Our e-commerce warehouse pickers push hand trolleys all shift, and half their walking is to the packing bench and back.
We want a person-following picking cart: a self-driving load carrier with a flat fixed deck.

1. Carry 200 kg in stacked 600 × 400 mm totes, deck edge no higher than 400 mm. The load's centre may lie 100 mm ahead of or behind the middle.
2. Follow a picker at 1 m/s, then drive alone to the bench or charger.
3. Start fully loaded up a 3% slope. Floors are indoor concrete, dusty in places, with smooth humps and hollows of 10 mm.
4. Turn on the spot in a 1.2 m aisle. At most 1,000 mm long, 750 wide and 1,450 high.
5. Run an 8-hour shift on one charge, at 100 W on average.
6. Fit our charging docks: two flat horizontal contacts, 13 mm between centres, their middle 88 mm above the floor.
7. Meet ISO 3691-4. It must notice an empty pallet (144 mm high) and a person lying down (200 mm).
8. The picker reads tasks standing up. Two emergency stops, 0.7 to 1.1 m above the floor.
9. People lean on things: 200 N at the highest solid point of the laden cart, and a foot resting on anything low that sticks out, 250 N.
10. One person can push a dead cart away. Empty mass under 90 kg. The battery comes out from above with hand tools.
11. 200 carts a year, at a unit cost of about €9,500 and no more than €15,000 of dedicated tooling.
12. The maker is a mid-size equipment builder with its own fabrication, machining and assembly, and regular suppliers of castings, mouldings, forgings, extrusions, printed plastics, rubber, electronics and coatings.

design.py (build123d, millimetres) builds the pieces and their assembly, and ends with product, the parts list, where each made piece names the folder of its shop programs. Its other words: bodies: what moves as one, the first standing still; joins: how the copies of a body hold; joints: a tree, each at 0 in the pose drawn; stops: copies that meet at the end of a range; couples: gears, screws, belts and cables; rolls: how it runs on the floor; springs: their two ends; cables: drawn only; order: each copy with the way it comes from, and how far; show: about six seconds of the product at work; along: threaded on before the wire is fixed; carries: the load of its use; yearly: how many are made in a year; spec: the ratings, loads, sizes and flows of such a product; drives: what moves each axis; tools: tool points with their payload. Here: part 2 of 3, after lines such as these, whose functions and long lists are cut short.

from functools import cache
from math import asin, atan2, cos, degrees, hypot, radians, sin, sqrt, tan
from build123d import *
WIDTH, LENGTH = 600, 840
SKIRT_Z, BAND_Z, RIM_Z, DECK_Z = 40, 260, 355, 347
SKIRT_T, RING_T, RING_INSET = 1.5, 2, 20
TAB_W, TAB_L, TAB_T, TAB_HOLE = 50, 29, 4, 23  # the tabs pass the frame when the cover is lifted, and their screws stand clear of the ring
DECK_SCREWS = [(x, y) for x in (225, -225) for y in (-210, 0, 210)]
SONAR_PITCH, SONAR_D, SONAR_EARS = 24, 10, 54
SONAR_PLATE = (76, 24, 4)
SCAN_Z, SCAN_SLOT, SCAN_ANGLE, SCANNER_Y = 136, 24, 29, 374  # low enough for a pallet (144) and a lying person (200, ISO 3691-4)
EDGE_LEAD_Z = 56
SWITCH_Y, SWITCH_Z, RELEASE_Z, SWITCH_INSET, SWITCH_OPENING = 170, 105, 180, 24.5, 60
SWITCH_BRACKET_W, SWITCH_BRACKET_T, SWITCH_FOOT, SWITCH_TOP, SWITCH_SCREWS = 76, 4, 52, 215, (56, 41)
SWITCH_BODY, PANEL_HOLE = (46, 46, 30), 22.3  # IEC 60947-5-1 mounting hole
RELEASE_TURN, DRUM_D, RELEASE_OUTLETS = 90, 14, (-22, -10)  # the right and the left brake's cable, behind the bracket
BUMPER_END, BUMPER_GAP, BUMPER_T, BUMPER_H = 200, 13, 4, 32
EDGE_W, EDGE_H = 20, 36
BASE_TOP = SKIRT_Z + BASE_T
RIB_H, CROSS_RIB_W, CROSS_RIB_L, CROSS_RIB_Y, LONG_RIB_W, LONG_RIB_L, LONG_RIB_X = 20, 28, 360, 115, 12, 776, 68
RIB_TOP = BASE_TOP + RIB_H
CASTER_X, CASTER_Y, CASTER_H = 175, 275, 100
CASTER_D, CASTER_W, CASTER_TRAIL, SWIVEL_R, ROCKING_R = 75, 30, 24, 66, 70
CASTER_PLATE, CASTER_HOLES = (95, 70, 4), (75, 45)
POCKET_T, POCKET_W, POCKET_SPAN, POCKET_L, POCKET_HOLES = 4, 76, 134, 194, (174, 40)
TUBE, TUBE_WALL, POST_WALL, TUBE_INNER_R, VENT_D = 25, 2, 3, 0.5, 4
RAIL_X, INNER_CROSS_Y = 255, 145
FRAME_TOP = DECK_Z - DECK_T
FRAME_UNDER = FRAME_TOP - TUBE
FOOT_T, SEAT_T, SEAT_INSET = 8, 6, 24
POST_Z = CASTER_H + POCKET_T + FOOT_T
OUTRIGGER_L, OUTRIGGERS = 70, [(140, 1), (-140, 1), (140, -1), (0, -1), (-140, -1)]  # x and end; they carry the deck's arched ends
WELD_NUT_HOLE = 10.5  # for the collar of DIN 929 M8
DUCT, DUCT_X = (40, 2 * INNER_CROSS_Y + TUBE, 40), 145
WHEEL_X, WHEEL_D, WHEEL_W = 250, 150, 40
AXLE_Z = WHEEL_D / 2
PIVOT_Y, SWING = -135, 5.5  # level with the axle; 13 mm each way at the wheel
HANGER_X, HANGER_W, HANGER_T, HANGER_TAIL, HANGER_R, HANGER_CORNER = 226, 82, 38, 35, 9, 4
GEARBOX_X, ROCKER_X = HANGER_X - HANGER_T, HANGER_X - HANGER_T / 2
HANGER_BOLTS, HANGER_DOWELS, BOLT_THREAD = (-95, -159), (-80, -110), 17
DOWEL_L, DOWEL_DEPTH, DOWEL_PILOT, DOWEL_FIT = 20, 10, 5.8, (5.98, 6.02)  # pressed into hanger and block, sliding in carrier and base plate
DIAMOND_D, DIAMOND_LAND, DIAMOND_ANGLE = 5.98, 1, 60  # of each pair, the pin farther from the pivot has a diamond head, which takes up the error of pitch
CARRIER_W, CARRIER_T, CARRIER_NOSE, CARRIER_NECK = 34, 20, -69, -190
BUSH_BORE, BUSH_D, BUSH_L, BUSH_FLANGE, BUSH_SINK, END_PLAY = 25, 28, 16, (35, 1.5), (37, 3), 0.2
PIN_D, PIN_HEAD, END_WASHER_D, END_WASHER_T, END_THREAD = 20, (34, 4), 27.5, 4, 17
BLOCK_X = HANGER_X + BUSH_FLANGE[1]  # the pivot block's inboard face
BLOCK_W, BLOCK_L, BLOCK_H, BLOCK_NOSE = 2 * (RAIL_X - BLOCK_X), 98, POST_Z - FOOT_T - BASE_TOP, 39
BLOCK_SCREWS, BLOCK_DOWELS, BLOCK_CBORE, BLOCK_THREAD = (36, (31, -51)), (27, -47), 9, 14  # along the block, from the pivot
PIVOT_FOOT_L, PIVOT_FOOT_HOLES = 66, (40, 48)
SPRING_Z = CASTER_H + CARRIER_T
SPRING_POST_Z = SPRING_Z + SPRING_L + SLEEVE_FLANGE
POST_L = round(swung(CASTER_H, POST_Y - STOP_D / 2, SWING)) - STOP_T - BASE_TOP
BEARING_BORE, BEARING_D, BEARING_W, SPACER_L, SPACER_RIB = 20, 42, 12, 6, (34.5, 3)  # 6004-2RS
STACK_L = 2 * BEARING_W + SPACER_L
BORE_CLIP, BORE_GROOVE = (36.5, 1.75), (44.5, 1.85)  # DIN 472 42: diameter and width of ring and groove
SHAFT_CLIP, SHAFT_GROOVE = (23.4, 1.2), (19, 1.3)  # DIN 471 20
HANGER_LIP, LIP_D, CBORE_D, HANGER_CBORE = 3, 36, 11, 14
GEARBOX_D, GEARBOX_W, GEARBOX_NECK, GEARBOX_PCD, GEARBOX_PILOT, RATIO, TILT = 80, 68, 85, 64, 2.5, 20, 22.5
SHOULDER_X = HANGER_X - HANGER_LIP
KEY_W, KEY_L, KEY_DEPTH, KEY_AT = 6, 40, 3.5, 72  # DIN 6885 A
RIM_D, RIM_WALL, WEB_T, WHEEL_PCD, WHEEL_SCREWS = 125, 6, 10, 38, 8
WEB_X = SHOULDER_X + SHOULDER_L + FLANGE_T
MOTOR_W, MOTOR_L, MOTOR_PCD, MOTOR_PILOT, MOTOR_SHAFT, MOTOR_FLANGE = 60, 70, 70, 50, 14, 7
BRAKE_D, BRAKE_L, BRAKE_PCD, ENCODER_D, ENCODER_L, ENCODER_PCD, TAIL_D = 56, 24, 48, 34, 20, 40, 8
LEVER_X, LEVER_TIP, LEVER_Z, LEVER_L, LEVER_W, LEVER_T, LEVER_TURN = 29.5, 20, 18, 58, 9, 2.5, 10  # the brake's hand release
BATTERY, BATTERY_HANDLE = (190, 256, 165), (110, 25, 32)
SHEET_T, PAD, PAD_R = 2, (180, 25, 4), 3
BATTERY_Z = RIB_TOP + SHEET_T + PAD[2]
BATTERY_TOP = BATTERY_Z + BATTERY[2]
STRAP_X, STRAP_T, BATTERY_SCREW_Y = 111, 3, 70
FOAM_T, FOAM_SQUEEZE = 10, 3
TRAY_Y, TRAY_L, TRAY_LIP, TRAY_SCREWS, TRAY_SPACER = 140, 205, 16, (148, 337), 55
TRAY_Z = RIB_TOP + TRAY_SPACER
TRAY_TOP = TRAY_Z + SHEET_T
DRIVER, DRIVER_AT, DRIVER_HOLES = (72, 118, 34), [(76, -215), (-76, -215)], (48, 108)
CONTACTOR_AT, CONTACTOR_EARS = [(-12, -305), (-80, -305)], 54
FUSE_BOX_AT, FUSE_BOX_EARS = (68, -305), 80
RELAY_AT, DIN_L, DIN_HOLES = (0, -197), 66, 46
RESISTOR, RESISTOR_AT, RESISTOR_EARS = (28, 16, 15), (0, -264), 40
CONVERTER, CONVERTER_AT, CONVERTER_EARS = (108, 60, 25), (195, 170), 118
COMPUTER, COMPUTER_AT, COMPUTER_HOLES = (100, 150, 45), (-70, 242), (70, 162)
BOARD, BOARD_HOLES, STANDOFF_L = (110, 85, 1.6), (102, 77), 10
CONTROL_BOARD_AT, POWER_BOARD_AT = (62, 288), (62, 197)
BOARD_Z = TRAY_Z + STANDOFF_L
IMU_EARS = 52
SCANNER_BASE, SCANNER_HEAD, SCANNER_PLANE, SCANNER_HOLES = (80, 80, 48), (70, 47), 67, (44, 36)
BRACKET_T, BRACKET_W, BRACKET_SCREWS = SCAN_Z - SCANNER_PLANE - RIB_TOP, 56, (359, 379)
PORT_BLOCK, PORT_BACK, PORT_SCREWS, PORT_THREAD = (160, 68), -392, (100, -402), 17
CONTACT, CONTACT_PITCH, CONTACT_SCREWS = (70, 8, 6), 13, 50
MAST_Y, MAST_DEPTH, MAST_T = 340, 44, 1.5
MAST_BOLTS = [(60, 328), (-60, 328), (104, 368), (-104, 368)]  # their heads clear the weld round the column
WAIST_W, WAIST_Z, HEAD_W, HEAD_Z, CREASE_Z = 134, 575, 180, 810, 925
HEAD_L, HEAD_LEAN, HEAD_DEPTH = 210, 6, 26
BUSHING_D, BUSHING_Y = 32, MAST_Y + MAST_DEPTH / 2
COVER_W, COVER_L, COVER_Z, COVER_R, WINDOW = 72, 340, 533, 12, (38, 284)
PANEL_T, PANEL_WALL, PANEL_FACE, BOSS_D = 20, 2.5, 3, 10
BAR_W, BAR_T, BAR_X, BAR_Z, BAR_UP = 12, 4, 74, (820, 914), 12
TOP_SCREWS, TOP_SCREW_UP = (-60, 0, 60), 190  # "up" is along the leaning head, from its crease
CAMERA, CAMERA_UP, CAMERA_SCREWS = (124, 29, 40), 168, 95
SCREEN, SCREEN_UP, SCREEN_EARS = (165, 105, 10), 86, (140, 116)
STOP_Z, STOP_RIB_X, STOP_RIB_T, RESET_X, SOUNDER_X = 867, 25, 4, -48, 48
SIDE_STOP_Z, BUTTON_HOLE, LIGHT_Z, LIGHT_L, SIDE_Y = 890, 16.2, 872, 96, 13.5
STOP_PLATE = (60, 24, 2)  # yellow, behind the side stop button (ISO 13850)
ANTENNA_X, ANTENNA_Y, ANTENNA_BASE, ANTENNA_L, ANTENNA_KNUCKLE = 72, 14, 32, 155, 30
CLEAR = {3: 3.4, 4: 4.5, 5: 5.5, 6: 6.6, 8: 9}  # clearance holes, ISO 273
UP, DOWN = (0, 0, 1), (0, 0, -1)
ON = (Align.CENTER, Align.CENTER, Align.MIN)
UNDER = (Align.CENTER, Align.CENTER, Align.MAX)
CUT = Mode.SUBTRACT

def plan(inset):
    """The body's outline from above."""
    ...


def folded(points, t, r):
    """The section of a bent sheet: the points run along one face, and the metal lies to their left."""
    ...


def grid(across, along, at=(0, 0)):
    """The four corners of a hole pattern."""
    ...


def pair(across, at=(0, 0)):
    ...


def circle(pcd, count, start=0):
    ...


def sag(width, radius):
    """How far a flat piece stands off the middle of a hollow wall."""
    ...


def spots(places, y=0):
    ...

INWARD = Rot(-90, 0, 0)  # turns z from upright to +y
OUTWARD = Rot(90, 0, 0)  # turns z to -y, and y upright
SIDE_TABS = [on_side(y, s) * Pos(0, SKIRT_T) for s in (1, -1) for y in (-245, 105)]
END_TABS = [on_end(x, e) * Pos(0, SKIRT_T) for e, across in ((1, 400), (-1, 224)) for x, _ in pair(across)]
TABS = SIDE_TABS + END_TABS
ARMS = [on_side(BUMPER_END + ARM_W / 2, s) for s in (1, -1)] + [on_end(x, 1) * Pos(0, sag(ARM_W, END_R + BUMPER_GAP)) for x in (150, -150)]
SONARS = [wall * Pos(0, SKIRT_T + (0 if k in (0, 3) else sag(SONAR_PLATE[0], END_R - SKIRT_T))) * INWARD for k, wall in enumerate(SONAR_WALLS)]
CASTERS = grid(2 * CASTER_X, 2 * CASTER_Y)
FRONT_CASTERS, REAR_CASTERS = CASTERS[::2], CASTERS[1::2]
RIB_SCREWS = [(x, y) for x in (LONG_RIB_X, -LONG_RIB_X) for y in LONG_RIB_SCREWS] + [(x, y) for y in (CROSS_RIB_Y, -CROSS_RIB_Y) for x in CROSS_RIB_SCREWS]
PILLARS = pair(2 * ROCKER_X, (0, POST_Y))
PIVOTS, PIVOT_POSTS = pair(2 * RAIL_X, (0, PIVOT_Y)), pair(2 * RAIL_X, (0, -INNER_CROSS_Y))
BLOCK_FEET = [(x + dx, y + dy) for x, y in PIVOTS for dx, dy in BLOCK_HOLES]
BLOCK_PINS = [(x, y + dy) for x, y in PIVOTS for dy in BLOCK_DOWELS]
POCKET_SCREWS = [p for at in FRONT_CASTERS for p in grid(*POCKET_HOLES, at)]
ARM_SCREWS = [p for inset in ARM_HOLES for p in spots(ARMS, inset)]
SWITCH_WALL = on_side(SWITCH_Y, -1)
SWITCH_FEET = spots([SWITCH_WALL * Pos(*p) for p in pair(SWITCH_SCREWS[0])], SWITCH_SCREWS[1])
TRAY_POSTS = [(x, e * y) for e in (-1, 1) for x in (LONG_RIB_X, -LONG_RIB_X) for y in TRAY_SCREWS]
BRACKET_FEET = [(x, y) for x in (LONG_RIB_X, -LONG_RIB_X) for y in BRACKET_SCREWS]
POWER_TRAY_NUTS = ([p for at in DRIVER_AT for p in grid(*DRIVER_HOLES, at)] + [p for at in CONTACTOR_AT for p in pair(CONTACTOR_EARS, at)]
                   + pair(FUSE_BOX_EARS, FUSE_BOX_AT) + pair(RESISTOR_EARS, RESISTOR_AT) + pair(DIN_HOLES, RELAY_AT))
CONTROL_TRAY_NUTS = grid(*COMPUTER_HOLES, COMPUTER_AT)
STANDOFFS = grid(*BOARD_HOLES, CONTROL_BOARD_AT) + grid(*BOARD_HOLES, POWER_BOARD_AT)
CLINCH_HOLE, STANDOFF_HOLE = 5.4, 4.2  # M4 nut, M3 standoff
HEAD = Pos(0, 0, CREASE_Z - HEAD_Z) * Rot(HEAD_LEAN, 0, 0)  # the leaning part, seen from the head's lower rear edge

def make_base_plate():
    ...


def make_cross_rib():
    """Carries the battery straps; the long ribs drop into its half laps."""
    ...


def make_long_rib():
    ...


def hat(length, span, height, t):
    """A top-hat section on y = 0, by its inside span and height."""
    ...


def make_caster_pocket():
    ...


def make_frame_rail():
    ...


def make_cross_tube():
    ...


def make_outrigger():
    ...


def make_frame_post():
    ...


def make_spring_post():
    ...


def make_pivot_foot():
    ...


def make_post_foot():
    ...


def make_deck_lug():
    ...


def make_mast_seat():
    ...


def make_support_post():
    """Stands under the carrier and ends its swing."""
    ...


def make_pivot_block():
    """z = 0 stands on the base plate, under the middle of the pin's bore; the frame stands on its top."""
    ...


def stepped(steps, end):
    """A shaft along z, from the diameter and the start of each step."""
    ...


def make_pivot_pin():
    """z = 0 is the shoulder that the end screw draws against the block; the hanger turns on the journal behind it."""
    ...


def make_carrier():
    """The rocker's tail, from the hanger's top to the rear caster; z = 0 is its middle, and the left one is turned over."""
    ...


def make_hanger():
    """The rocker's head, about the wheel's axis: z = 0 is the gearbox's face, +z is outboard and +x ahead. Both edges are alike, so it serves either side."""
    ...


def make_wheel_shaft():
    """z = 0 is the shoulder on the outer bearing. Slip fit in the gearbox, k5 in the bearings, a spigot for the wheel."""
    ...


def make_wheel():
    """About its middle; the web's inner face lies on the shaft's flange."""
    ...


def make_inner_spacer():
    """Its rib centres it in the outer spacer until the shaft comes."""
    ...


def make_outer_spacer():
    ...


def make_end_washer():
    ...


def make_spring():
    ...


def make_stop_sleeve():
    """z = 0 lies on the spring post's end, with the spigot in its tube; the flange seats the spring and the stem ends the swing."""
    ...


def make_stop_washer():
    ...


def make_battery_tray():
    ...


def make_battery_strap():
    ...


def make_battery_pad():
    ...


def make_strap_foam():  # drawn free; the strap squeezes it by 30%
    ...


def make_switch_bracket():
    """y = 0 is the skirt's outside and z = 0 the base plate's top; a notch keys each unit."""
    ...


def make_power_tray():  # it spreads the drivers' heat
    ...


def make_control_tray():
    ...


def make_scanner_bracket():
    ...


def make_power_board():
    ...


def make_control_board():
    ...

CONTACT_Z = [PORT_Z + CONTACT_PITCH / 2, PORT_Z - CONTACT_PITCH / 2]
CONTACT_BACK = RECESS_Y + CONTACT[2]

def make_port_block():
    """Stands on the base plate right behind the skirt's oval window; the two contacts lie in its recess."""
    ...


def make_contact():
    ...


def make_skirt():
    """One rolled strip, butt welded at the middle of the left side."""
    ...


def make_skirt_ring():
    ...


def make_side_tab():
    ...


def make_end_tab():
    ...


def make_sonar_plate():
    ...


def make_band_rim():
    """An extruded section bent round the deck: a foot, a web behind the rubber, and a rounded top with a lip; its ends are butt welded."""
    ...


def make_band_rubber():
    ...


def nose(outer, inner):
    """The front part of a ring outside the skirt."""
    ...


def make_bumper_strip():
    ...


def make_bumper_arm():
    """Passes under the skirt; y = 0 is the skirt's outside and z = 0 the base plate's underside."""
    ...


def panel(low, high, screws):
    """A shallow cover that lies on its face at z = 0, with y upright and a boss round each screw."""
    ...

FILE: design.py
STOP_PANEL_SCREWS = [p for z in BAR_Z for p in pair(2 * BAR_X, (0, z - HEAD_Z))]
BEZEL_SCREWS = pair(2 * BAR_X, (0, BAR_UP))
EAR_T = 1.5


def make_stop_panel():
    height = CREASE_Z - HEAD_Z + 1
    with BuildPart() as cover:
        add(panel(0, height, STOP_PANEL_SCREWS))
        with Locations(*[(x, height / 2, PANEL_FACE) for x, _ in pair(2 * STOP_RIB_X)]):  # they lead a blow on the button into the steel bars
            Box(STOP_RIB_T, height - 2 * PANEL_WALL, PANEL_T - PANEL_FACE, align=ON)
        for x, d in ((0, PANEL_HOLE), (SOUNDER_X, PANEL_HOLE), (RESET_X, BUTTON_HOLE)):
            with Locations((x, STOP_Z - HEAD_Z)):
                Hole(d / 2)
    return cover.part


def make_stop_plate():
    """z = 0 is the face under the side stop button, and x is upright."""
    with BuildPart() as plate:
        with BuildSketch():
            RectangleRounded(*STOP_PLATE[:2], 3)
        extrude(amount=-STOP_PLATE[2])
        Hole(BUTTON_HOLE / 2)
    return plate.part


def make_screen_bezel():
    reach = PANEL_T + HEAD_DEPTH - MAST_T
    with BuildPart() as bezel:
        add(panel(-1, HEAD_L, BEZEL_SCREWS))
        with BuildSketch():  # windows for screen and camera
            with Locations((0, SCREEN_UP)):
                RectangleRounded(155, 88, 2)
            with Locations((0, CAMERA_UP)):
                RectangleRounded(114, 22, 10)
        extrude(amount=PANEL_FACE, mode=CUT)
        with Locations(*[(x, TOP_SCREW_UP) for x in TOP_SCREWS]):
            Cylinder(BOSS_D / 2, reach, align=ON)
            with Locations((0, 0, PANEL_FACE)):
                Box(3, HEAD_L - TOP_SCREW_UP - 1, PANEL_T - PANEL_FACE, align=(Align.CENTER, Align.MIN, Align.MIN))
            with Locations((0, 0, reach)):
                Hole(5 / 2, 9)
        with Locations(*[(x, y, PANEL_FACE + SCREEN[2] - EAR_T) for x, y in grid(*SCREEN_EARS, (0, SCREEN_UP))]):
            Cylinder(7.5 / 2, SCREEN[2] - EAR_T, align=UNDER)
            Hole(2.3 / 2, 9)
    return bezel.part


# ---------------------------------------------------------------- bought units

def tube(d, bore, start, end):
    with BuildPart() as part:
        with Locations((0, 0, start)):
            Cylinder(d / 2, end - start, align=ON)
        Hole(bore / 2)
    return part.part


def keyed(d, width, reach):
    """A bore or shaft with its key along +x."""
    with BuildSketch() as section:
        Circle(d / 2)
        Rectangle(reach, width, align=(Align.MIN, Align.CENTER))
    return section.sketch


def flatted(d):
    with BuildSketch() as section:
        Circle(d / 2)
        with Locations((d / 2 - 1, 0)):
            Rectangle(d, d, align=(Align.MIN, Align.CENTER), mode=CUT)
    return section.sketch


def make_tyre():
    with BuildPart() as tyre:
        Cylinder(WHEEL_D / 2, WHEEL_W)
        fillet(tyre.edges().filter_by(GeomType.CIRCLE), 4)
        Hole(RIM_D / 2)
    return tyre.part


def make_bearing_outer():
    return tube(BEARING_D, 27.1, 0, BEARING_W) - tube(35, 27, -1, 0.3) - tube(35, 27, BEARING_W - 0.3, BEARING_W + 1)


def make_bearing_inner():
    return tube(27, BEARING_BORE, 0, BEARING_W)


def make_pivot_bush():
    """z = 0 is the flange's face on the hanger."""
    return tube(BUSH_FLANGE[0], BUSH_BORE, 0, BUSH_FLANGE[1]) + tube(BUSH_D, BUSH_BORE, BUSH_FLANGE[1] - BUSH_L, 0)


def circlip(outside, inside, t):
    """As it sits in its groove, at its mean width and without its lugs."""
    with BuildPart() as clip:
        add(tube(outside, inside, 0, t))
        Box(outside, outside / 6, t, align=(Align.MIN, Align.CENTER, Align.MIN), mode=CUT)
    return clip.part


def make_bore_circlip():
    return circlip(BORE_GROOVE[0], *BORE_CLIP)


def make_shaft_circlip():
    return circlip(SHAFT_CLIP[0], SHAFT_GROOVE[0], SHAFT_CLIP[1])


def make_key():
    with BuildPart() as key:
        with BuildSketch(Plane.YZ):
            SlotOverall(KEY_L, KEY_W, rotation=90)
        extrude(amount=KEY_W)
    return key.part


GEAR_R, INPUT_D, PLANETS_AT = 30, 24, 26  # bevel wheel, input shaft and planet stage; their teeth are left undrawn
MOTOR_FACE = Pos(GEARBOX_NECK, 0, -GEARBOX_W / 2) * Rot(0, 90, 0)
GEARBOX_HOLES = circle(GEARBOX_PCD, 8, TILT)


def make_gearbox_case():
    """z = 0 is the mounting face, and +x points to the motor."""
    with BuildPart() as case:
        Cylinder(GEARBOX_D / 2, GEARBOX_W, align=UNDER)
        chamfer(case.edges().sort_by(Axis.Z)[0], 3)
        Cylinder((BEARING_D - 0.03) / 2, GEARBOX_PILOT, align=ON)
        with BuildSketch(Plane(MOTOR_FACE)):
            RectangleRounded(MOTOR_W, MOTOR_W, 4)
        extrude(amount=-22)
        with Locations(MOTOR_FACE):
            Cylinder(MOTOR_W / 2 - 2, GEARBOX_NECK, align=UNDER)
            Hole((MOTOR_PILOT + 0.04) / 2, 3.5)
            Cylinder((INPUT_D + 0.1) / 2, GEARBOX_NECK, align=UNDER, mode=CUT)
            with Locations((0, 0, -PLANETS_AT)):
                Cylinder(20.5, 12.2, mode=CUT)
            with Locations(*circle(MOTOR_PCD, 4, 45)):
                Hole(4 / 2, 12)
        with Locations((0, 0, -GEARBOX_W / 2)):
            Cylinder(GEAR_R + 0.5, 24.2, mode=CUT)
        Hole(30.1 / 2)
        with Locations(*GEARBOX_HOLES):
            Hole(6 / 2, 14)
    return case.part


def make_gearbox_output():
    with BuildPart() as hollow:
        Cylinder(30 / 2, GEARBOX_W, align=UNDER)
        with Locations((0, 0, -GEARBOX_W / 2)):
            Cylinder(GEAR_R, 24)
        extrude(keyed(BEARING_BORE + 0.02, KEY_W + 0.04, BEARING_BORE / 2 + 2.8), GEARBOX_W, both=True, mode=CUT)
    return hollow.part


def make_gearbox_input():
    """In the motor's coordinates: z = 0 is the flange, and the shaft points to +z."""
    with BuildPart() as pinion:
        with Locations((0, 0, 4)):
            Cylinder(INPUT_D / 2, GEARBOX_NECK - GEAR_R - 4.5, align=ON)
        chamfer(pinion.edges().sort_by(Axis.Z)[-1], 5)
        with Locations((0, 0, PLANETS_AT)):
            Cylinder(20, 12)
        extrude(keyed(MOTOR_SHAFT + 0.02, 5.04, MOTOR_SHAFT / 2 + 2.3), 31, mode=CUT)
    return pinion.part


def make_motor_stator():
    with BuildPart() as stator:
        with BuildSketch():
            RectangleRounded(MOTOR_W, MOTOR_W, 4)
        extrude(amount=-MOTOR_FLANGE)
        with BuildSketch() as body:
            Rectangle(MOTOR_W, MOTOR_W)
            chamfer(body.vertices(), 17)
        extrude(amount=-MOTOR_L)
        Cylinder(MOTOR_PILOT / 2, 3, align=ON)
        with Locations((0, MOTOR_W / 2, -MOTOR_L / 2)):
            Box(18, 28, 22)
        with Locations((0, 0, -MOTOR_L / 2)):
            Cylinder(16.3, MOTOR_L - 23.8, mode=CUT)
        Hole((MOTOR_SHAFT + 0.1) / 2)
        with Locations(*circle(MOTOR_PCD, 4, 45)):
            Hole(CLEAR[4] / 2, MOTOR_FLANGE)
        with Locations(*[(x, y, -MOTOR_L) for x, y in circle(BRAKE_PCD, 3, 30)]):
            Cylinder(3 / 2, 9, align=ON, mode=CUT)
    return stator.part


def make_motor_rotor():
    with BuildPart() as rotor:
        with Locations((0, 0, -MOTOR_L / 2)):
            Cylinder(16, MOTOR_L - 24)
        with Locations((0, 0, 6)):
            Cylinder(MOTOR_SHAFT / 2, MOTOR_L + 5, align=UNDER)
        extrude(Pos(0, 0, 6) * keyed(MOTOR_SHAFT, 5, MOTOR_SHAFT / 2 + 2), 24)
        extrude(Pos(0, 0, 1 - MOTOR_L) * flatted(TAIL_D), -BRAKE_L - ENCODER_L + 5)
    return rotor.part


def make_brake_body():
    """z = 0 is the motor's rear face, and +z points away from it; the arm holds the release cable's sheath."""
    with BuildPart() as body:
        Cylinder(BRAKE_D / 2, BRAKE_L, align=ON)
        with BuildSketch():
            with Locations((LEVER_TIP, 0)):
                RectangleRounded(12, LEVER_L + 6, 2, align=(Align.CENTER, Align.MIN))
            with Locations((LEVER_TIP, LEVER_L)):
                Circle(5.2 / 2, mode=CUT)
        extrude(amount=2)
        with Locations(Pos(BRAKE_D / 2, 0, LEVER_Z) * Rot(0, 90, 0)):
            Hole(6.05 / 2, 3)
            with Locations((0, 0, -3)):
                Cylinder(8.1 / 2, 2.2, align=UNDER, mode=CUT)
        with Locations((0, BRAKE_D / 2, BRAKE_L / 2)):
            Box(12, 20, 12)
        with Locations((0, 0, 2)):
            Cylinder(20, 4.2, align=ON, mode=CUT)
        Hole(16.2 / 2)
        with Locations(*[(x, y, BRAKE_L) for x, y in circle(BRAKE_PCD, 3, 30)]):
            Hole(CLEAR[3] / 2)
        with Locations(*[(x, y, BRAKE_L) for x, y in pair(ENCODER_PCD)]):
            Hole(3 / 2, 8)
    return body.part


def make_brake_lever():
    """In the brake's coordinates; its cam shaft lifts the armature."""
    with BuildPart() as lever:
        crank = [(LEVER_X, -5), (LEVER_X, LEVER_L / 3), (LEVER_TIP, LEVER_L - 10), (LEVER_TIP, LEVER_L + 4)]
        extrude(Pos(LEVER_T / 2, 0, LEVER_Z) * folded(crank, LEVER_T, LEVER_T), LEVER_W / 2, both=True)
        with Locations(Pos(BRAKE_D / 2, 0, LEVER_Z) * Rot(0, 90, 0)):
            add(stepped([(8, -5.1), (6, -3.1)], LEVER_X - BRAKE_D / 2))
    return lever.part


def make_brake_disc():
    with BuildPart() as disc:
        with Locations((0, 0, 2.1)):
            Cylinder(19.5, 4, align=ON)
            Cylinder(16 / 2, 12, align=ON)
        extrude(Rot(0, 0, 180) * flatted(TAIL_D + 0.02), BRAKE_L, mode=CUT)
    return disc.part


def make_encoder_body():
    with BuildPart() as body:
        with BuildSketch():
            SlotOverall(ENCODER_PCD + 8, 10)
        extrude(amount=2)
        Cylinder(ENCODER_D / 2, ENCODER_L, align=ON)
        with Locations((0, ENCODER_D / 2, ENCODER_L / 2)):
            Box(14, 18, 12)
        with Locations((0, 0, 4)):
            Cylinder(14, 2.2, align=ON, mode=CUT)
        Cylinder(14.2 / 2, ENCODER_L - 2, align=ON, mode=CUT)
        with Locations(*pair(ENCODER_PCD)):
            Hole(CLEAR[3] / 2)
    return body.part


def make_encoder_disc():
    with BuildPart() as disc:
        with Locations((0, 0, 4.1)):
            Cylinder(13.5, 2, align=ON)
            Cylinder(14 / 2, 9, align=ON)
        extrude(Rot(0, 0, 180) * flatted(TAIL_D + 0.02), ENCODER_L, mode=CUT)
    return disc.part


def make_caster_plate():
    """z = 0 is the mounting face."""
    with BuildPart() as plate:
        with BuildSketch():
            RectangleRounded(*CASTER_PLATE[:2], 8)
        extrude(amount=-CASTER_PLATE[2])
        Cylinder(29, 9, align=UNDER)
        Cylinder(6, 20, align=UNDER)
        with Locations((0, 0, -18.1)):
            Cylinder(11, 2, align=UNDER)
        with Locations(*grid(*CASTER_HOLES)):
            Hole(CLEAR[8] / 2)
    return plate.part


def make_caster_fork():
    axle = (-CASTER_TRAIL, CASTER_D / 2 - CASTER_H)
    with BuildPart() as fork:
        with BuildSketch(Plane.YZ) as legs:
            Polygon((21, -15), (-32, -15), (axle[0] - 11, axle[1] - 10), (axle[0] + 7, axle[1] - 10), (21, -26), align=None)
            fillet(legs.vertices().group_by(Axis.Y)[0], 7)
        extrude(amount=CASTER_W / 2 + 5, both=True)
        with Locations((0, 0, -18)):
            Box(CASTER_W + 4, 100, 100, align=UNDER, mode=CUT)
        with Locations((0, 0, -9.05)):
            Cylinder(29, 8.95, align=UNDER)
        Hole(6.05, 30)
        with Locations(Pos(0, *axle) * Rot(0, 90, 0)):
            Cylinder(5, CASTER_W + 12)
            for side in (1, -1):
                with Locations((0, 0, side * (CASTER_W / 2 + 1.05))):
                    Cylinder(8, 1.9)
    return fork.part


def make_caster_wheel():
    with BuildPart() as wheel:
        Cylinder(CASTER_D / 2, CASTER_W)
        fillet(wheel.edges().filter_by(GeomType.CIRCLE), 5)
        for start in (CASTER_W / 2 - 4, -CASTER_W / 2):
            add(tube(54, 26, start, start + 4), mode=CUT)
        Hole(5.04)
    return wheel.part


def boxed(size, flange, holes, sockets, studs=()):
    """A boxed unit on z = 0: its flange and screw holes, and the keyed sockets (x, y, width, length) and studs on its top."""
    with BuildPart() as unit:
        Box(*size, align=ON)
        fillet(unit.edges().filter_by(Axis.Z), 2)
        if flange:
            Box(*flange, align=ON)
            with Locations(*holes):
                Hole(CLEAR[4] / 2)
        for x, y, width, length in sockets:
            with Locations((x, y, size[2])):
                Box(width, length, SOCKET_H, align=ON)
        for x, y in studs:
            with Locations((x, y, size[2])):
                Cylinder(6, 5, align=ON)
                Cylinder(3, SOCKET_H, align=ON)
    return unit.part


SOCKET_H, EAR = 10, 3
BATTERY_STUDS = {"plus": (70, -75), "minus": (40, -75), "charge plus": (-25, -75), "charge minus": (-50, -75)}
BATTERY_DATA = (75, 75)
DRIVER_SOCKETS = {"plus": (-20, -38), "minus": (-2, -38), "phases": (20, 34), "encoder": (20, 10), "safety": (-22, -10), "can in": (-22, 36), "can out": (-22, 14)}
CONTACTOR_STUDS = {"in": (11, -10), "out": (-11, -10)}
CONTACTOR_COIL = (0, 12)
FUSE_STUDS = {"battery": (24, 18), "to switch": (8, 18), "from switch": (-8, 18), "drives": (-24, 18), "to pack": (24, 0), "from dock": (8, 0),
              "minus 1": (24, -18), "minus 2": (8, -18), "minus 3": (-8, -18)}
FUSE_LOGIC = (-24, -18)
RELAY_SOCKETS = {name: (x, 16 * row - 40) for x, names in ((11, ("coil 1", "driver 1", "brake 1", "supply", "stop loop", "scanner")),
                                                           (-11, ("coil 2", "driver 2", "brake 2", "release"))) for row, name in enumerate(names)}
RESISTOR_TAGS, CONVERTER_SOCKETS = pair(16), {"in": (-40, 14), "out": (-40, -14)}
CONTACTOR, FUSE_BOX, RELAY, DIN_H = (42, 44, 56), (68, 52, 36), (45, 99, 100), 7.5
COMPUTER_PORTS = {name: 63 - 18 * k for k, name in enumerate(("antenna 1", "antenna 2", "camera", "video", "touch", "scanner", "control", "12V"))}


def make_battery():
    span, width, height = BATTERY_HANDLE
    with BuildPart() as pack:
        add(boxed(BATTERY, None, [], [(*BATTERY_DATA, 14, 10)], BATTERY_STUDS.values()))
        extrude(Pos(0, 0, BATTERY[2]) * Plane.XZ.location * hat(span + 40, span, height, 5), width / 2, both=True)
    return pack.part


def make_driver():
    return boxed((DRIVER[0], DRIVER[1] - 20, DRIVER[2]), (*DRIVER[:2], EAR), grid(*DRIVER_HOLES), [(*p, 14, 14) for p in DRIVER_SOCKETS.values()])


def make_contactor():
    return boxed(CONTACTOR, (CONTACTOR_EARS + 10, 16, EAR), pair(CONTACTOR_EARS), [(*CONTACTOR_COIL, 12, 8)], CONTACTOR_STUDS.values())


def make_fuse_box():
    return boxed(FUSE_BOX, (FUSE_BOX_EARS + 10, 16, EAR), pair(FUSE_BOX_EARS), [(*FUSE_LOGIC, 12, 10)], FUSE_STUDS.values())


def make_precharge_resistor():
    return boxed(RESISTOR, (RESISTOR_EARS + 10, 12, EAR), pair(RESISTOR_EARS), [(*p, 5, 5) for p in RESISTOR_TAGS])


def make_converter():
    return boxed(CONVERTER, (CONVERTER_EARS + 10, CONVERTER[1], EAR), pair(CONVERTER_EARS), [(*p, 12, 16) for p in CONVERTER_SOCKETS.values()])


def make_tray_spacer():
    """z = 0 is the shoulder behind its stud."""
    with BuildPart() as spacer:
        with BuildSketch():
            RegularPolygon(8 / 2, 6, major_radius=False)
        extrude(amount=TRAY_SPACER)
        Cylinder(5 / 2, 10, align=UNDER)
        with Locations((0, 0, TRAY_SPACER)):
            Hole(5 / 2, 12)
    return spacer.part


def make_inertial_unit():
    with BuildPart() as unit:
        add(boxed((40, 40, 16), (IMU_EARS + 10, 14, EAR), pair(IMU_EARS), []))
        with Locations((0, 20, 11)):
            Box(12, 12, 8)
    return unit.part


def make_din_rail():
    """Top-hat rail 35 x 7.5, EN 60715."""
    with BuildPart() as rail:
        extrude(Plane.YZ * folded([(-17.5, DIN_H - 1), (-13.5, DIN_H - 1), (-13.5, 0), (13.5, 0), (13.5, DIN_H - 1), (17.5, DIN_H - 1)], 1, 0.5), DIN_L / 2, both=True)
        with Locations(*pair(DIN_HOLES)):
            Hole(CLEAR[4] / 2)
    return rail.part


def make_safety_relay():
    """z = 0 lies on the rail, and its foot snaps over both edges."""
    with BuildPart() as relay:
        add(boxed(RELAY, None, [], [(*p, 18, 12) for p in RELAY_SOCKETS.values()]))
        Box(RELAY[0], 37.4, 3, align=UNDER)
        Box(RELAY[0], 35, 1, align=UNDER, mode=CUT)
        Box(RELAY[0], 33.8, 3, align=UNDER, mode=CUT)
    return relay.part


def make_computer():
    with BuildPart() as computer:
        add(boxed(COMPUTER, (COMPUTER[0], COMPUTER_HOLES[1] + 12, EAR), grid(*COMPUTER_HOLES), []))
        with Locations((0, 0, COMPUTER[2])):
            with GridLocations(8, 0, 11, 1):
                Box(5, COMPUTER[1], 10, align=UNDER, mode=CUT)
        with Locations(*[(COMPUTER[0] / 2, y, 22) for y in COMPUTER_PORTS.values()]):
            Box(12, 13, 9)
    return computer.part


SCANNER_SOCKETS = {"data": -14, "safety": 14}


def make_scanner():
    with BuildPart() as scanner:
        with BuildSketch():
            RectangleRounded(*SCANNER_BASE[:2], 12)
        extrude(amount=SCANNER_BASE[2])
        with Locations((0, 0, SCANNER_BASE[2])):
            Cone(SCANNER_HEAD[0] / 2, SCANNER_HEAD[0] / 2 - 5, SCANNER_HEAD[1], align=ON)
        with Locations(*[Pos(x, -SCANNER_BASE[1] / 2, 20) * OUTWARD for x in SCANNER_SOCKETS.values()]):
            Cylinder(6, SOCKET_H, align=ON)
        with Locations(*grid(*SCANNER_HOLES)):
            Cylinder(4 / 2, 9, align=ON, mode=CUT)
    return scanner.part


SONAR_BODY, SONAR_EAR = (44, 20, 12), 2.5


def make_sonar():
    """z = 0 lies on its plate, and the two transducers look along -z."""
    with BuildPart() as sonar:
        Box(*SONAR_BODY, align=ON)
        with BuildSketch():
            SlotOverall(SONAR_EARS + 8, 10)
        extrude(amount=SONAR_EAR)
        with Locations(*pair(SONAR_PITCH)):
            Cylinder(SONAR_D / 2, SONAR_PLATE[2] + SKIRT_T, align=UNDER)
        with Locations((0, -SONAR_BODY[1] / 2, 8)):
            Box(12, 12, 6)
        with Locations(*pair(SONAR_EARS)):
            Hole(CLEAR[3] / 2)
    return sonar.part


def make_safety_edge():
    with BuildPart() as edge:
        extrude(nose(BUMPER_GAP + BUMPER_T + EDGE_W, BUMPER_GAP + BUMPER_T), EDGE_H / 2, dir=UP, both=True)
        inner = plan(-BUMPER_GAP - BUMPER_T - EDGE_W / 2).face()
        fillet([e for e in edge.edges() if abs(e.center().Z) > 1 and inner.distance_to(Vector(e.position_at(0.5).X, e.position_at(0.5).Y)) > 1], 9)
    return edge.part


def make_tube_plug():
    """z = 0 lies on the tube's end."""
    with BuildPart() as plug:
        with BuildSketch():
            RectangleRounded(TUBE, TUBE, TUBE_INNER_R + TUBE_WALL)
        extrude(amount=2)
        with BuildSketch():
            RectangleRounded(TUBE - 2 * TUBE_WALL + 0.04, TUBE - 2 * TUBE_WALL + 0.04, 2)
            Rectangle(17, 17, mode=CUT)
        extrude(amount=-12)
    return plug.part


def make_duct():
    """With its lid on; z = 0 is its back."""
    with BuildPart() as duct:
        Box(*DUCT, align=UNDER)
        with Locations((0, 0, -1.5)):
            Box(DUCT[0] - 3, DUCT[1], DUCT[2] - 3, align=UNDER, mode=CUT)
    return duct.part


def make_tie_mount():
    with BuildPart() as mount:
        Box(19, 19, 2, align=ON)
        Box(10, 10, 5, align=ON)
        with Locations((0, 0, 2)):
            Box(10, 4, 1.5, align=ON, mode=CUT)
    return mount.part


def make_grommet():
    return tube(11, 4.5, -2, 0) + tube(7.9, 4.5, 0, SKIRT_T + 0.1) + tube(9, 4.5, SKIRT_T + 0.1, SKIRT_T + 2)


def make_bushing():
    return tube(BUSHING_D + 4, BUSHING_D - 4, 0, 2) + tube(BUSHING_D, BUSHING_D - 4, -11, 0)


def hexagon_nut(flats, bore, height):
    with BuildPart() as nut:
        with BuildSketch():
            RegularPolygon(flats / 2, 6, major_radius=False)
            Circle(bore / 2, mode=CUT)
        extrude(amount=height)
    return nut.part


def make_weld_nut():
    """z = 0 is the face that is welded; the collar below it centres the nut."""
    with BuildPart() as nut:
        with BuildSketch():
            RegularPolygon(14 / 2, 6, major_radius=False)
        extrude(amount=6.5)
        Cylinder((WELD_NUT_HOLE - 0.1) / 2, 1, align=UNDER)
        Hole(8 / 2)
    return nut.part


def rotary_unit():
    """z = 0 is the bracket's back, and +z points out."""
    with BuildPart() as unit:
        with BuildSketch():
            RectangleRounded(*SWITCH_BODY[:2], 6)
        extrude(amount=-SWITCH_BODY[2])
        Cylinder(22 / 2, 10, align=ON)
        Box(3, 12.7, 3, align=(Align.CENTER, Align.MIN, Align.MIN))
    return unit.part


def make_main_switch():
    with BuildPart() as switch:
        add(rotary_unit())
        with Locations(*[(x, y, -SWITCH_BODY[2]) for x, y in pair(22)]):
            Cylinder(6, 5, align=UNDER)
            Cylinder(3, SOCKET_H, align=UNDER)
        extrude(flatted(8), 10, mode=CUT)
    return switch.part


def make_release_body():
    """Both cables leave upward through adjusters, at a tangent to the drum."""
    with BuildPart() as body:
        add(rotary_unit())
        with Locations(*[Pos(-DRUM_D / 2, 0, z) * INWARD for z in RELEASE_OUTLETS]):
            Cylinder(9 / 2, SWITCH_BODY[1] / 2 + SOCKET_H, align=ON)
            Cylinder(5.2 / 2, SWITCH_BODY[1], align=ON, mode=CUT)
        with Locations((0, 16, -SWITCH_BODY[2])):
            Box(12, 8, SOCKET_H, align=UNDER)
        add(stepped([(DRUM_D + 0.1, -26.1), (11.05, -5.9)], 10), mode=CUT)
    return body.part


def make_release_drum():
    """It draws both brake cables in by 11 mm in a quarter turn, and a detent holds it there."""
    with BuildPart() as drum:
        add(stepped([(DRUM_D, -26), (11, -6)], 10))
        extrude(flatted(8), 10, mode=CUT)
    return drum.part


def make_switch_handle():
    with BuildPart() as handle:
        extrude(flatted(8.06), 12)
        with BuildSketch(Plane.XY.offset(11)):
            SlotOverall(44, 12)
        extrude(amount=10)
    return handle.part


def make_stop_button():
    """z = 0 is the panel's face, and +z points out."""
    with BuildPart() as button:
        with Locations((0, 0, 12)):
            Cylinder(40 / 2, 12, align=ON)
        fillet(button.edges().sort_by(Axis.Z)[-1], 6)
        Cylinder(29 / 2, 12, align=ON)
        Cylinder(22 / 2, 12, align=UNDER)
        Cylinder(20 / 2, 30, align=UNDER)
    return button.part


def small_button(height):
    """z = 0 is the panel's face, and +z points out."""
    return stepped([(14, -24), (16, -10), (20, 0)], height)


def make_reset_body():
    """Its collar guards the flush cap."""
    with BuildPart() as body:
        add(small_button(4))
        with Locations((0, 0, 4)):
            Hole(15 / 2, 3)
    return body.part


def make_reset_cap():
    with BuildPart() as cap:
        Cylinder(14.8 / 2, 2.5, align=ON)
    return cap.part


def make_sounder():
    with BuildPart() as sounder:
        add(stepped([(20, -24), (22, -12), (29, 0)], 8))
        with Locations((0, 0, 8)):
            with Locations((0, 0), *circle(14, 6)):
                Hole(3 / 2, 2)
    return sounder.part


def make_side_stop_body():
    return small_button(9)


def make_side_stop_cap():
    with BuildPart() as cap:
        Cylinder(36 / 2, 8, align=ON)
        fillet(cap.edges().sort_by(Axis.Z)[-1], 5)
    return cap.part


def make_status_light():
    with BuildPart() as light:
        with BuildSketch():
            SlotOverall(LIGHT_L, 18)
        extrude(amount=8)
        fillet(light.edges().group_by(Axis.Z)[-1], 3)
    return light.part


def make_antenna_base():
    with BuildPart() as base:
        Cylinder(10 / 2, ANTENNA_BASE, align=ON)
        with Locations((0, 0, ANTENNA_BASE)):
            Sphere(5.5)
        Cylinder(6.35 / 2, 9, align=UNDER)
    return base.part


def make_antenna_whip():
    """About its knuckle."""
    with BuildPart() as whip:
        Cone(5, 3.5, ANTENNA_L - ANTENNA_BASE, align=ON)
        fillet(whip.edges().sort_by(Axis.Z)[-1], 2.5)
        Sphere(5.5, mode=CUT)
    return whip.part


def make_camera():
    """z = 0 is its back, and it looks along +z."""
    with BuildPart() as camera:
        with BuildSketch():
            RectangleRounded(*CAMERA[:2], 12)
        extrude(amount=CAMERA[2])
        with Locations(*[(x, 0, CAMERA[2]) for x in (-47, -14, 14, 47)]):
            Hole(6, 1)
        with Locations((0, CAMERA[1] / 2, 10)):
            Box(12, 10, 8)
        with Locations(*pair(CAMERA_SCREWS)):
            Cylinder(4 / 2, 7, align=ON, mode=CUT)
    return camera.part


SCREEN_SOCKETS = {"video": 26, "touch": -26}


def make_screen():
    """z = 0 is the glass, and the back is toward +z."""
    with BuildPart() as screen:
        Box(*SCREEN, align=ON)
        with BuildSketch(Plane.XY.offset(SCREEN[2])):
            with Locations(*pair(SCREEN_EARS[0])):
                SlotOverall(SCREEN_EARS[1] + 8, 8, rotation=90)
        extrude(amount=-EAR_T)
        with Locations(*[(x, 0, SCREEN[2]) for x in SCREEN_SOCKETS.values()]):
            Box(16, 20, 10, align=ON)
        with Locations(*grid(*SCREEN_EARS)):
            Hole(3.2 / 2)
    return screen.part


# ---------------------------------------------------------------- standard parts; a screw's origin is under its head

def with_socket(screw, flats, top, depth):
    with BuildPart() as part:
        add(screw)
        with BuildSketch(Plane.XY.offset(top)):
            RegularPolygon(flats / 2, 6, major_radius=False)
        extrude(amount=-depth, mode=CUT)
    return part.part

@cache
def cap_screw(d, length):
    """ISO 4762."""
    head, flats = {3: (5.5, 2.5), 4: (7, 3), 5: (8.5, 4), 6: (10, 5), 8: (13, 6)}[d]
    with BuildPart() as screw:
        Cylinder(head / 2, d, align=ON)
        chamfer(screw.edges().sort_by(Axis.Z)[-1], d / 10)
        Cylinder(d / 2, length, align=UNDER)
    return with_socket(screw.part, flats, d, 0.55 * d)


@cache
def button_screw(d, length):
    """ISO 7380."""
    head, flats = {3: (5.7, 2), 4: (7.6, 2.5), 5: (9.5, 3), 6: (10.5, 4), 8: (14, 5)}[d]
    high = 0.55 * d
    with BuildPart() as screw:
        with BuildSketch(Plane.XZ):
            with BuildLine():
                Polyline((0.4 * head / 2 + 0.05 * d, high), (0, high), (0, -length), (d / 2, -length), (d / 2, 0), (head / 2, 0), (head / 2, 0.15 * high))
                RadiusArc((head / 2, 0.15 * high), (0.4 * head / 2 + 0.05 * d, high), -0.7 * head)
            make_face()
        revolve(axis=Axis.Z)
    return with_socket(screw.part, flats, high, 0.6 * high)


@cache
def countersunk_screw(d, length):
    """ISO 10642; its origin is the head's top."""
    with BuildPart() as screw:
        Cone(d / 2, 1.12 * d, 0.62 * d, align=UNDER)
        Cylinder(d / 2, length, align=UNDER)
    return with_socket(screw.part, 0.6 * d, 0, 0.4 * d)


def make_screen_screw():
    with BuildPart() as screw:
        Cylinder(5.5 / 2, 2.4, align=ON)
        Cylinder(2.9 / 2, 7.2, align=UNDER)
        with Locations((0, 0, -7.2)):
            Cone(0.3, 2.9 / 2, 2.3, align=UNDER)
    return screw.part


def make_clinch_nut():
    return tube(7.9, 4, 0, 2) + tube(CLINCH_HOLE, 4, -0.9, 0)


def make_dowel():
    with BuildPart() as pin:
        Cylinder(6 / 2, DOWEL_L, align=ON)
        chamfer(pin.edges().filter_by(GeomType.CIRCLE), 0.6)
    return pin.part


def make_diamond_pin():
    """z = 0 is the end of the round shank; four flats leave the head two lands, toward +x and -x."""
    slope = tan(radians(DIAMOND_ANGLE / 2))
    waist = DIAMOND_LAND / 2 + slope * (DIAMOND_D / 2 - sag(DIAMOND_LAND, DIAMOND_D / 2))
    with BuildPart() as pin:
        add(make_dowel())
        with BuildSketch(Plane.XY.offset(DOWEL_DEPTH)) as head:
            Circle(DIAMOND_D / 2)
            Polygon((waist / slope, 0), (0, waist), (-waist / slope, 0), (0, -waist), align=None, mode=Mode.INTERSECT)
        with BuildSketch(Plane.XY.offset(DOWEL_DEPTH)) as relief:
            Circle(DIAMOND_D)
            add(head.sketch_local, mode=CUT)
        extrude(relief.sketch, DOWEL_L - DOWEL_DEPTH, mode=CUT)
    return pin.part


# ---------------------------------------------------------------- places

FLIP = Rot(180, 0, 0)
SIDES = [Rot(0, 0, 0), Rot(0, 0, 180)]
BEARING_X = [SHOULDER_X - BEARING_W, SHOULDER_X - STACK_L]


def axle(x):
    """On each wheel's axis, x from the middle, with z outboard."""
    return [side * Location(Plane.YZ) * Pos(0, AXLE_Z, x) for side in SIDES]


def pivot(x):
    """The same on each rocker's pivot."""
    return [Pos(0, PIVOT_Y) * place for place in axle(x)]


def at(points, z, turn=Rot(0, 0, 0)):
    return [Pos(x, y, z) * turn for x, y in points]


def within(places, inner):
    return [place * one for place in places for one in inner]


HANGERS = [place * side for place, side in zip(axle(GEARBOX_X), SIDES)]
CARRIERS = [Pos(0, 0, CASTER_H + CARRIER_T / 2) * Rot(0, turn, 0) for turn in (0, 180)]
GEARBOXES = [place * Rot(0, 0, turn) for place, turn in zip(axle(GEARBOX_X), (180 - TILT, TILT))]
MOTORS = [Pos(s * (GEARBOX_X - GEARBOX_W / 2), 0, AXLE_Z) * Rot(-90 - TILT, 0, 0) * Pos(0, 0, -GEARBOX_NECK) * Rot(0, 0, 180) for s in (1, -1)]
BRAKES = within(MOTORS, [Pos(0, 0, -MOTOR_L) * Rot(0, 180, 0)])
ENCODERS = within(BRAKES, [Pos(0, 0, BRAKE_L)])
MAST_HEAD = Pos(0, MAST_Y, HEAD_Z)
LEANING = MAST_HEAD * HEAD
STOP_PANEL = MAST_HEAD * Pos(0, HEAD_DEPTH + PANEL_T) * OUTWARD
BEZEL = LEANING * Pos(0, HEAD_DEPTH + PANEL_T) * OUTWARD
SCREEN_PLACE = BEZEL * Pos(0, SCREEN_UP, PANEL_FACE)
CAMERA_PLACE = LEANING * Pos(0, MAST_T, CAMERA_UP) * INWARD
STOP_PLACE = STOP_PANEL * Pos(0, STOP_Z - HEAD_Z) * FLIP
RESET_PLACE, SOUNDER_PLACE = Pos(RESET_X, 0) * STOP_PLACE, Pos(SOUNDER_X, 0) * STOP_PLACE
SIDE_STOP_PLACE = Pos(-HEAD_W / 2 - STOP_PLATE[2], MAST_Y + SIDE_Y, SIDE_STOP_Z) * Rot(0, -90, 0)
LIGHT_PLACE = Pos(HEAD_W / 2, MAST_Y + SIDE_Y, LIGHT_Z) * Rot(0, 90, 0)
ANTENNAS = [LEANING * Pos(x, ANTENNA_Y, HEAD_L) for x in (ANTENNA_X, -ANTENNA_X)]
COVER = Pos(0, MAST_Y, COVER_Z) * OUTWARD
SWITCH, RELEASE = [SWITCH_WALL * Pos(0, SWITCH_INSET, z) * OUTWARD for z in (SWITCH_Z, RELEASE_Z)]
OUTRIGGER_ROOTS = [Pos(x, end * (CASTER_Y + TUBE / 2), FRAME_TOP - TUBE / 2) * Rot(-90 * end, 0, 0) for x, end in OUTRIGGERS]
RAIL_ENDS = [Pos(x, y, FRAME_TOP - TUBE / 2) * (INWARD if y > 0 else OUTWARD) for x, y in grid(2 * RAIL_X, 2 * CASTER_Y + TUBE)]
SCANNER = Pos(0, SCANNER_Y, SCAN_Z - SCANNER_PLANE)
PADS = [(0, CROSS_RIB_Y), (0, -CROSS_RIB_Y)]
SIDE_VIEW = Location(Plane.YZ)

if __name__ == "__main__":
    def copies(piece, places):
        return [place * piece for place in places]

    bearings = [place for k in (0, 1) for place in (axle(BEARING_X[0])[k], axle(BEARING_X[1])[k])]
    assembly = Compound(children=[
        Pos(0, 0, SKIRT_Z) * make_base_plate(),  # Base plate-1
        *copies(make_cross_rib(), at(PADS, RIB_TOP)),  # Cross rib
        *copies(make_long_rib(), at(pair(2 * LONG_RIB_X), BASE_TOP)),  # Long rib
        *copies(button_screw(6, 20), at(RIB_SCREWS, SKIRT_Z, FLIP)),  # Rib screw
        *copies(make_caster_pocket(), at(FRONT_CASTERS, BASE_TOP)),  # Caster pocket
        *copies(cap_screw(6, 10), at(POCKET_SCREWS, BASE_TOP + POCKET_T)),  # Pocket screw
        *copies(make_caster_plate(), at(CASTERS, CASTER_H)),  # Caster plate
        *copies(make_caster_fork(), at(CASTERS, CASTER_H)),  # Caster fork
        *copies(make_caster_wheel(), at([(x, y - CASTER_TRAIL) for x, y in CASTERS], CASTER_D / 2, Rot(0, 90, 0))),  # Caster wheel
        *copies(cap_screw(8, 16), at([p for c in CASTERS for p in grid(*CASTER_HOLES, c)], CASTER_H - CASTER_PLATE[2], FLIP)),  # Caster screw
        *copies(make_frame_rail(), at(pair(2 * RAIL_X), FRAME_TOP - TUBE / 2, Rot(90, 0, 0))),  # Frame rail
        *copies(make_outrigger(), within(OUTRIGGER_ROOTS, [Pos(0, 0, OUTRIGGER_L / 2)])),  # Outrigger
        *copies(make_tube_plug(), RAIL_ENDS + within(OUTRIGGER_ROOTS, [Pos(0, 0, OUTRIGGER_L)])),  # Tube plug
        *copies(make_duct(), at(pair(2 * DUCT_X), FRAME_UNDER)),  # Cable duct
        *copies(make_cross_tube(), at([(0, y) for y in (CASTER_Y, INNER_CROSS_Y, -INNER_CROSS_Y, -CASTER_Y)], FRAME_TOP - TUBE / 2, SIDE_VIEW)),  # Cross tube
        *copies(make_frame_post(), at(FRONT_CASTERS + PIVOT_POSTS, (POST_Z + FRAME_UNDER) / 2)),  # Frame post
        *copies(make_post_foot(), at(FRONT_CASTERS, POST_Z - FOOT_T)),  # Post foot
        *copies(make_pivot_foot(), at(PIVOT_POSTS, POST_Z - FOOT_T)),  # Pivot foot
        *copies(cap_screw(6, 20), at([p for post in PIVOT_POSTS for p in grid(*PIVOT_FOOT_HOLES, post)], POST_Z)),  # Foot screw
        *copies(make_spring_post(), at(REAR_CASTERS, (SPRING_POST_Z + FRAME_UNDER) / 2)),  # Spring post
        *copies(make_deck_lug(), [Pos(x, y, FRAME_TOP) * SIDES[x < 0] for x, y in DECK_SCREWS]),  # Deck lug
        Pos(0, 0, FRAME_UNDER) * make_mast_seat(),  # Mast seat-1
        *copies(make_weld_nut(), at(MAST_BOLTS, FRAME_UNDER - SEAT_T, FLIP)),  # Weld nut

        *copies(make_support_post(), at(PILLARS, BASE_TOP)),  # Support post
        *copies(button_screw(8, 20), at(PILLARS, SKIRT_Z, FLIP)),  # Pillar screw
        *copies(make_stop_washer(), at(PILLARS, BASE_TOP + POST_L) + at(REAR_CASTERS, SPRING_Z)),  # Stop washer
        *copies(make_spring(), at(REAR_CASTERS, SPRING_Z)),  # Spring
        *copies(make_stop_sleeve(), at(REAR_CASTERS, SPRING_POST_Z)),  # Stop sleeve
        *copies(make_pivot_block(), at(PIVOTS, BASE_TOP)),  # Pivot block
        *copies(make_dowel(), at(BLOCK_PINS[::2], SKIRT_Z)),  # Block dowel
        *copies(make_diamond_pin(), at(BLOCK_PINS[1::2], SKIRT_Z + DOWEL_L, FLIP)),  # Block diamond pin
        *copies(cap_screw(6, 55), at(BLOCK_FEET, BASE_TOP + BLOCK_H - BLOCK_CBORE)),  # Block screw
        *copies(make_pivot_pin(), pivot(BLOCK_X)),  # Pivot pin
        *copies(make_end_washer(), pivot(BLOCK_X + BLOCK_W)),  # End washer
        *copies(button_screw(8, 20), pivot(BLOCK_X + BLOCK_W + END_WASHER_T)),  # End screw
        *copies(make_pivot_bush(), within(pivot(GEARBOX_X), [Pos(0, 0, BUSH_SINK[1]) * FLIP, Pos(0, 0, HANGER_T)])),  # Pivot bush
        *copies(make_hanger(), HANGERS),  # Hanger
        *copies(make_carrier(), CARRIERS),  # Carrier
        *copies(make_dowel(), at(pair(2 * ROCKER_X, (0, HANGER_DOWELS[1])), CASTER_H - DOWEL_DEPTH)),  # Dowel
        *copies(make_diamond_pin(), at(pair(2 * ROCKER_X, (0, HANGER_DOWELS[0])), CASTER_H - DOWEL_DEPTH)),  # Diamond pin
        *copies(cap_screw(8, 35), at([(x, y) for x, _ in PILLARS for y in HANGER_BOLTS], SPRING_Z)),  # Hanger screw
        *copies(make_bearing_outer(), bearings),  # Bearing outer ring
        *copies(make_bearing_inner(), bearings),  # Bearing inner ring
        *copies(make_outer_spacer(), axle(BEARING_X[0] - SPACER_L)),  # Outer spacer
        *copies(make_inner_spacer(), axle(BEARING_X[0] - SPACER_L)),  # Inner spacer
        *copies(make_wheel_shaft(), axle(SHOULDER_X)),  # Wheel shaft
        *copies(make_key(), within(axle(SHOULDER_X - KEY_AT), [Pos(BEARING_BORE / 2 - KEY_DEPTH, 0)])),  # Key
        *copies(make_bore_circlip(), axle(BEARING_X[1] - BORE_CLIP[1])),  # Bore circlip
        *copies(make_shaft_circlip(), axle(BEARING_X[1] - SHAFT_CLIP[1])),  # Shaft circlip
        *copies(make_wheel(), axle(WHEEL_X)),  # Wheel
        *copies(make_tyre(), axle(WHEEL_X)),  # Tyre
        *copies(cap_screw(5, 20), within(axle(WEB_X + WEB_T), at(circle(WHEEL_PCD, WHEEL_SCREWS), 0))),  # Wheel screw
        *copies(make_gearbox_case(), GEARBOXES),  # Gearbox case
        *copies(make_gearbox_output(), axle(GEARBOX_X)),  # Gearbox output
        *copies(make_gearbox_input(), MOTORS),  # Gearbox input
        *copies(cap_screw(6, 35), within(axle(HANGER_X - HANGER_CBORE), at(circle(GEARBOX_PCD, 4, 45), 0))),  # Gearbox screw
        *copies(make_motor_stator(), MOTORS),  # Motor stator
        *copies(make_motor_rotor(), MOTORS),  # Motor rotor
        *copies(cap_screw(4, 16), within(MOTORS, at(circle(MOTOR_PCD, 4, 45), -MOTOR_FLANGE, FLIP))),  # Motor screw
        *copies(make_brake_body(), BRAKES),  # Brake body
        *copies(make_brake_disc(), BRAKES),  # Brake disc
        *copies(make_brake_lever(), BRAKES),  # Brake lever
        *copies(cap_screw(3, 30), within(BRAKES, at(circle(BRAKE_PCD, 3, 30), BRAKE_L))),  # Brake screw
        *copies(make_encoder_body(), ENCODERS),  # Encoder body
        *copies(make_encoder_disc(), ENCODERS),  # Encoder disc
        *copies(cap_screw(3, 8), within(ENCODERS, at(pair(ENCODER_PCD), 2))),  # Encoder screw

        Pos(0, 0, BASE_TOP) * make_inertial_unit(),  # Inertial unit-1
        *copies(button_screw(4, 8), at(pair(IMU_EARS), BASE_TOP + EAR)),  # Inertial unit screw
        Pos(*CONVERTER_AT, BASE_TOP) * make_converter(),  # Converter-1
        *copies(button_screw(4, 8), at(pair(CONVERTER_EARS, CONVERTER_AT), BASE_TOP + EAR)),  # Converter screw
        Pos(0, 0, RIB_TOP) * make_battery_tray(),  # Battery tray-1
        *copies(button_screw(5, 12), at(grid(2 * LONG_RIB_X, 2 * BATTERY_SCREW_Y), RIB_TOP + SHEET_T)),  # Battery tray screw
        *copies(make_battery_pad(), at(PADS, RIB_TOP + SHEET_T)),  # Battery pad
        *copies(make_strap_foam(), at(PADS, BATTERY_TOP - FOAM_SQUEEZE)),  # Strap foam
        Pos(0, 0, BATTERY_Z) * make_battery(),  # Battery-1
        *copies(make_battery_strap(), at(PADS, RIB_TOP)),  # Battery strap
        *copies(cap_screw(6, 12), at(grid(2 * STRAP_X, 2 * CROSS_RIB_Y), RIB_TOP + STRAP_T)),  # Strap screw
        *copies(make_tray_spacer(), at(TRAY_POSTS, RIB_TOP)),  # Tray spacer
        *copies(cap_screw(5, 10), at(TRAY_POSTS, TRAY_TOP)),  # Tray screw
        Pos(0, 0, TRAY_Z) * make_power_tray(),  # Power tray-1
        Pos(0, 0, TRAY_Z) * make_control_tray(),  # Control tray-1
        *copies(make_clinch_nut(), at(POWER_TRAY_NUTS + CONTROL_TRAY_NUTS, TRAY_Z, FLIP)),  # Tray nut
        *copies(button_screw(4, 8), at(POWER_TRAY_NUTS[:-2] + CONTROL_TRAY_NUTS, TRAY_TOP + EAR)),  # Unit screw
        *copies(make_driver(), at(DRIVER_AT, TRAY_TOP)),  # Servo driver
        *copies(make_contactor(), at(CONTACTOR_AT, TRAY_TOP)),  # Contactor
        Pos(*FUSE_BOX_AT, TRAY_TOP) * make_fuse_box(),  # Fuse box-1
        Pos(*RESISTOR_AT, TRAY_TOP) * make_precharge_resistor(),  # Precharge resistor-1
        Pos(*RELAY_AT, TRAY_TOP) * make_din_rail(),  # DIN rail-1
        *copies(button_screw(4, 6), at(POWER_TRAY_NUTS[-2:], TRAY_TOP + 1)),  # Rail screw
        Pos(*RELAY_AT, TRAY_TOP + DIN_H) * make_safety_relay(),  # Safety relay-1
        Pos(*COMPUTER_AT, TRAY_TOP) * make_computer(),  # Computer-1
        *copies(tube(STANDOFF_HOLE, 3, 0, STANDOFF_L), at(STANDOFFS, TRAY_Z)),  # Standoff
        Pos(*CONTROL_BOARD_AT, BOARD_Z) * make_control_board(),  # Control board-1
        Pos(*POWER_BOARD_AT, BOARD_Z) * make_power_board(),  # Power board-1
        *copies(button_screw(3, 6), at(STANDOFFS, BOARD_Z + BOARD[2])),  # Board screw
        Pos(0, SCANNER_Y, RIB_TOP) * make_scanner_bracket(),  # Scanner bracket-1
        *copies(cap_screw(5, 12), at(BRACKET_FEET, RIB_TOP + BRACKET_T)),  # Bracket screw
        SCANNER * make_scanner(),  # Laser scanner-1
        *copies(cap_screw(4, 10), within([SCANNER], at(grid(*SCANNER_HOLES), -BRACKET_T, FLIP))),  # Scanner screw
        Pos(0, 0, BASE_TOP) * make_port_block(),  # Port block-1
        *copies(button_screw(6, 20), at(pair(PORT_SCREWS[0], (0, PORT_SCREWS[1])), SKIRT_Z, FLIP)),  # Port screw
        *copies(make_contact(), [Pos(0, CONTACT_BACK, z) * OUTWARD for z in CONTACT_Z]),  # Charging contact
        *copies(cap_screw(4, 20), [Pos(x, PORT_BACK, z) * INWARD for z in CONTACT_Z for x, _ in pair(CONTACT_SCREWS)]),  # Contact screw

        Pos(0, 0, SKIRT_Z) * make_bumper_strip(),  # Bumper strip-1
        *copies(make_bumper_arm(), within([Pos(0, 0, SKIRT_Z)], ARMS)),  # Bumper arm
        *copies(button_screw(5, 10), at(ARM_SCREWS, SKIRT_Z - BUMPER_T, FLIP)),  # Bumper screw
        Pos(0, 0, SKIRT_Z + BUMPER_H / 2) * make_safety_edge(),  # Safety edge-1
        Pos(0, 0, SKIRT_Z) * make_skirt(),  # Skirt-1
        Pos(0, 0, BAND_Z) * make_skirt_ring(),  # Skirt ring-1
        *copies(make_side_tab(), within([Pos(0, 0, BASE_TOP)], SIDE_TABS)),  # Side tab
        *copies(make_end_tab(), within([Pos(0, 0, BASE_TOP)], END_TABS)),  # End tab
        *copies(button_screw(4, 10), at(spots(TABS, TAB_HOLE), BASE_TOP + TAB_T)),  # Skirt screw
        *copies(make_sonar_plate(), SONARS),  # Sonar plate
        *copies(make_sonar(), within(SONARS, [Pos(0, 0, SONAR_PLATE[2])])),  # Ultrasonic module
        *copies(button_screw(3, 6), within(SONARS, at(pair(SONAR_EARS), SONAR_PLATE[2] + SONAR_EAR))),  # Sonar screw
        Pos(0, LENGTH / 2, EDGE_LEAD_Z) * OUTWARD * make_grommet(),  # Grommet-1
        SWITCH_WALL * Pos(0, 0, BASE_TOP) * make_switch_bracket(),  # Switch bracket-1
        *copies(cap_screw(5, 10), at(SWITCH_FEET, BASE_TOP + SWITCH_BRACKET_T)),  # Switch bracket screw
        SWITCH * make_main_switch(),  # Main switch-1
        SWITCH * Pos(0, 0, SWITCH_BRACKET_T) * hexagon_nut(27, 22, 5),  # Switch nut-1
        SWITCH * make_switch_handle(),  # Switch handle-1
        RELEASE * make_release_body(),  # Release body-1
        RELEASE * make_release_drum(),  # Release drum-1
        RELEASE * make_switch_handle(),  # Release handle-1
        RELEASE * Pos(0, 0, SWITCH_BRACKET_T) * hexagon_nut(27, 22, 5),  # Switch nut-3
        Pos(0, 0, BAND_Z) * make_band_rim(),  # Band rim-1
        Pos(0, 0, BAND_Z) * make_band_rubber(),  # Band rubber-1
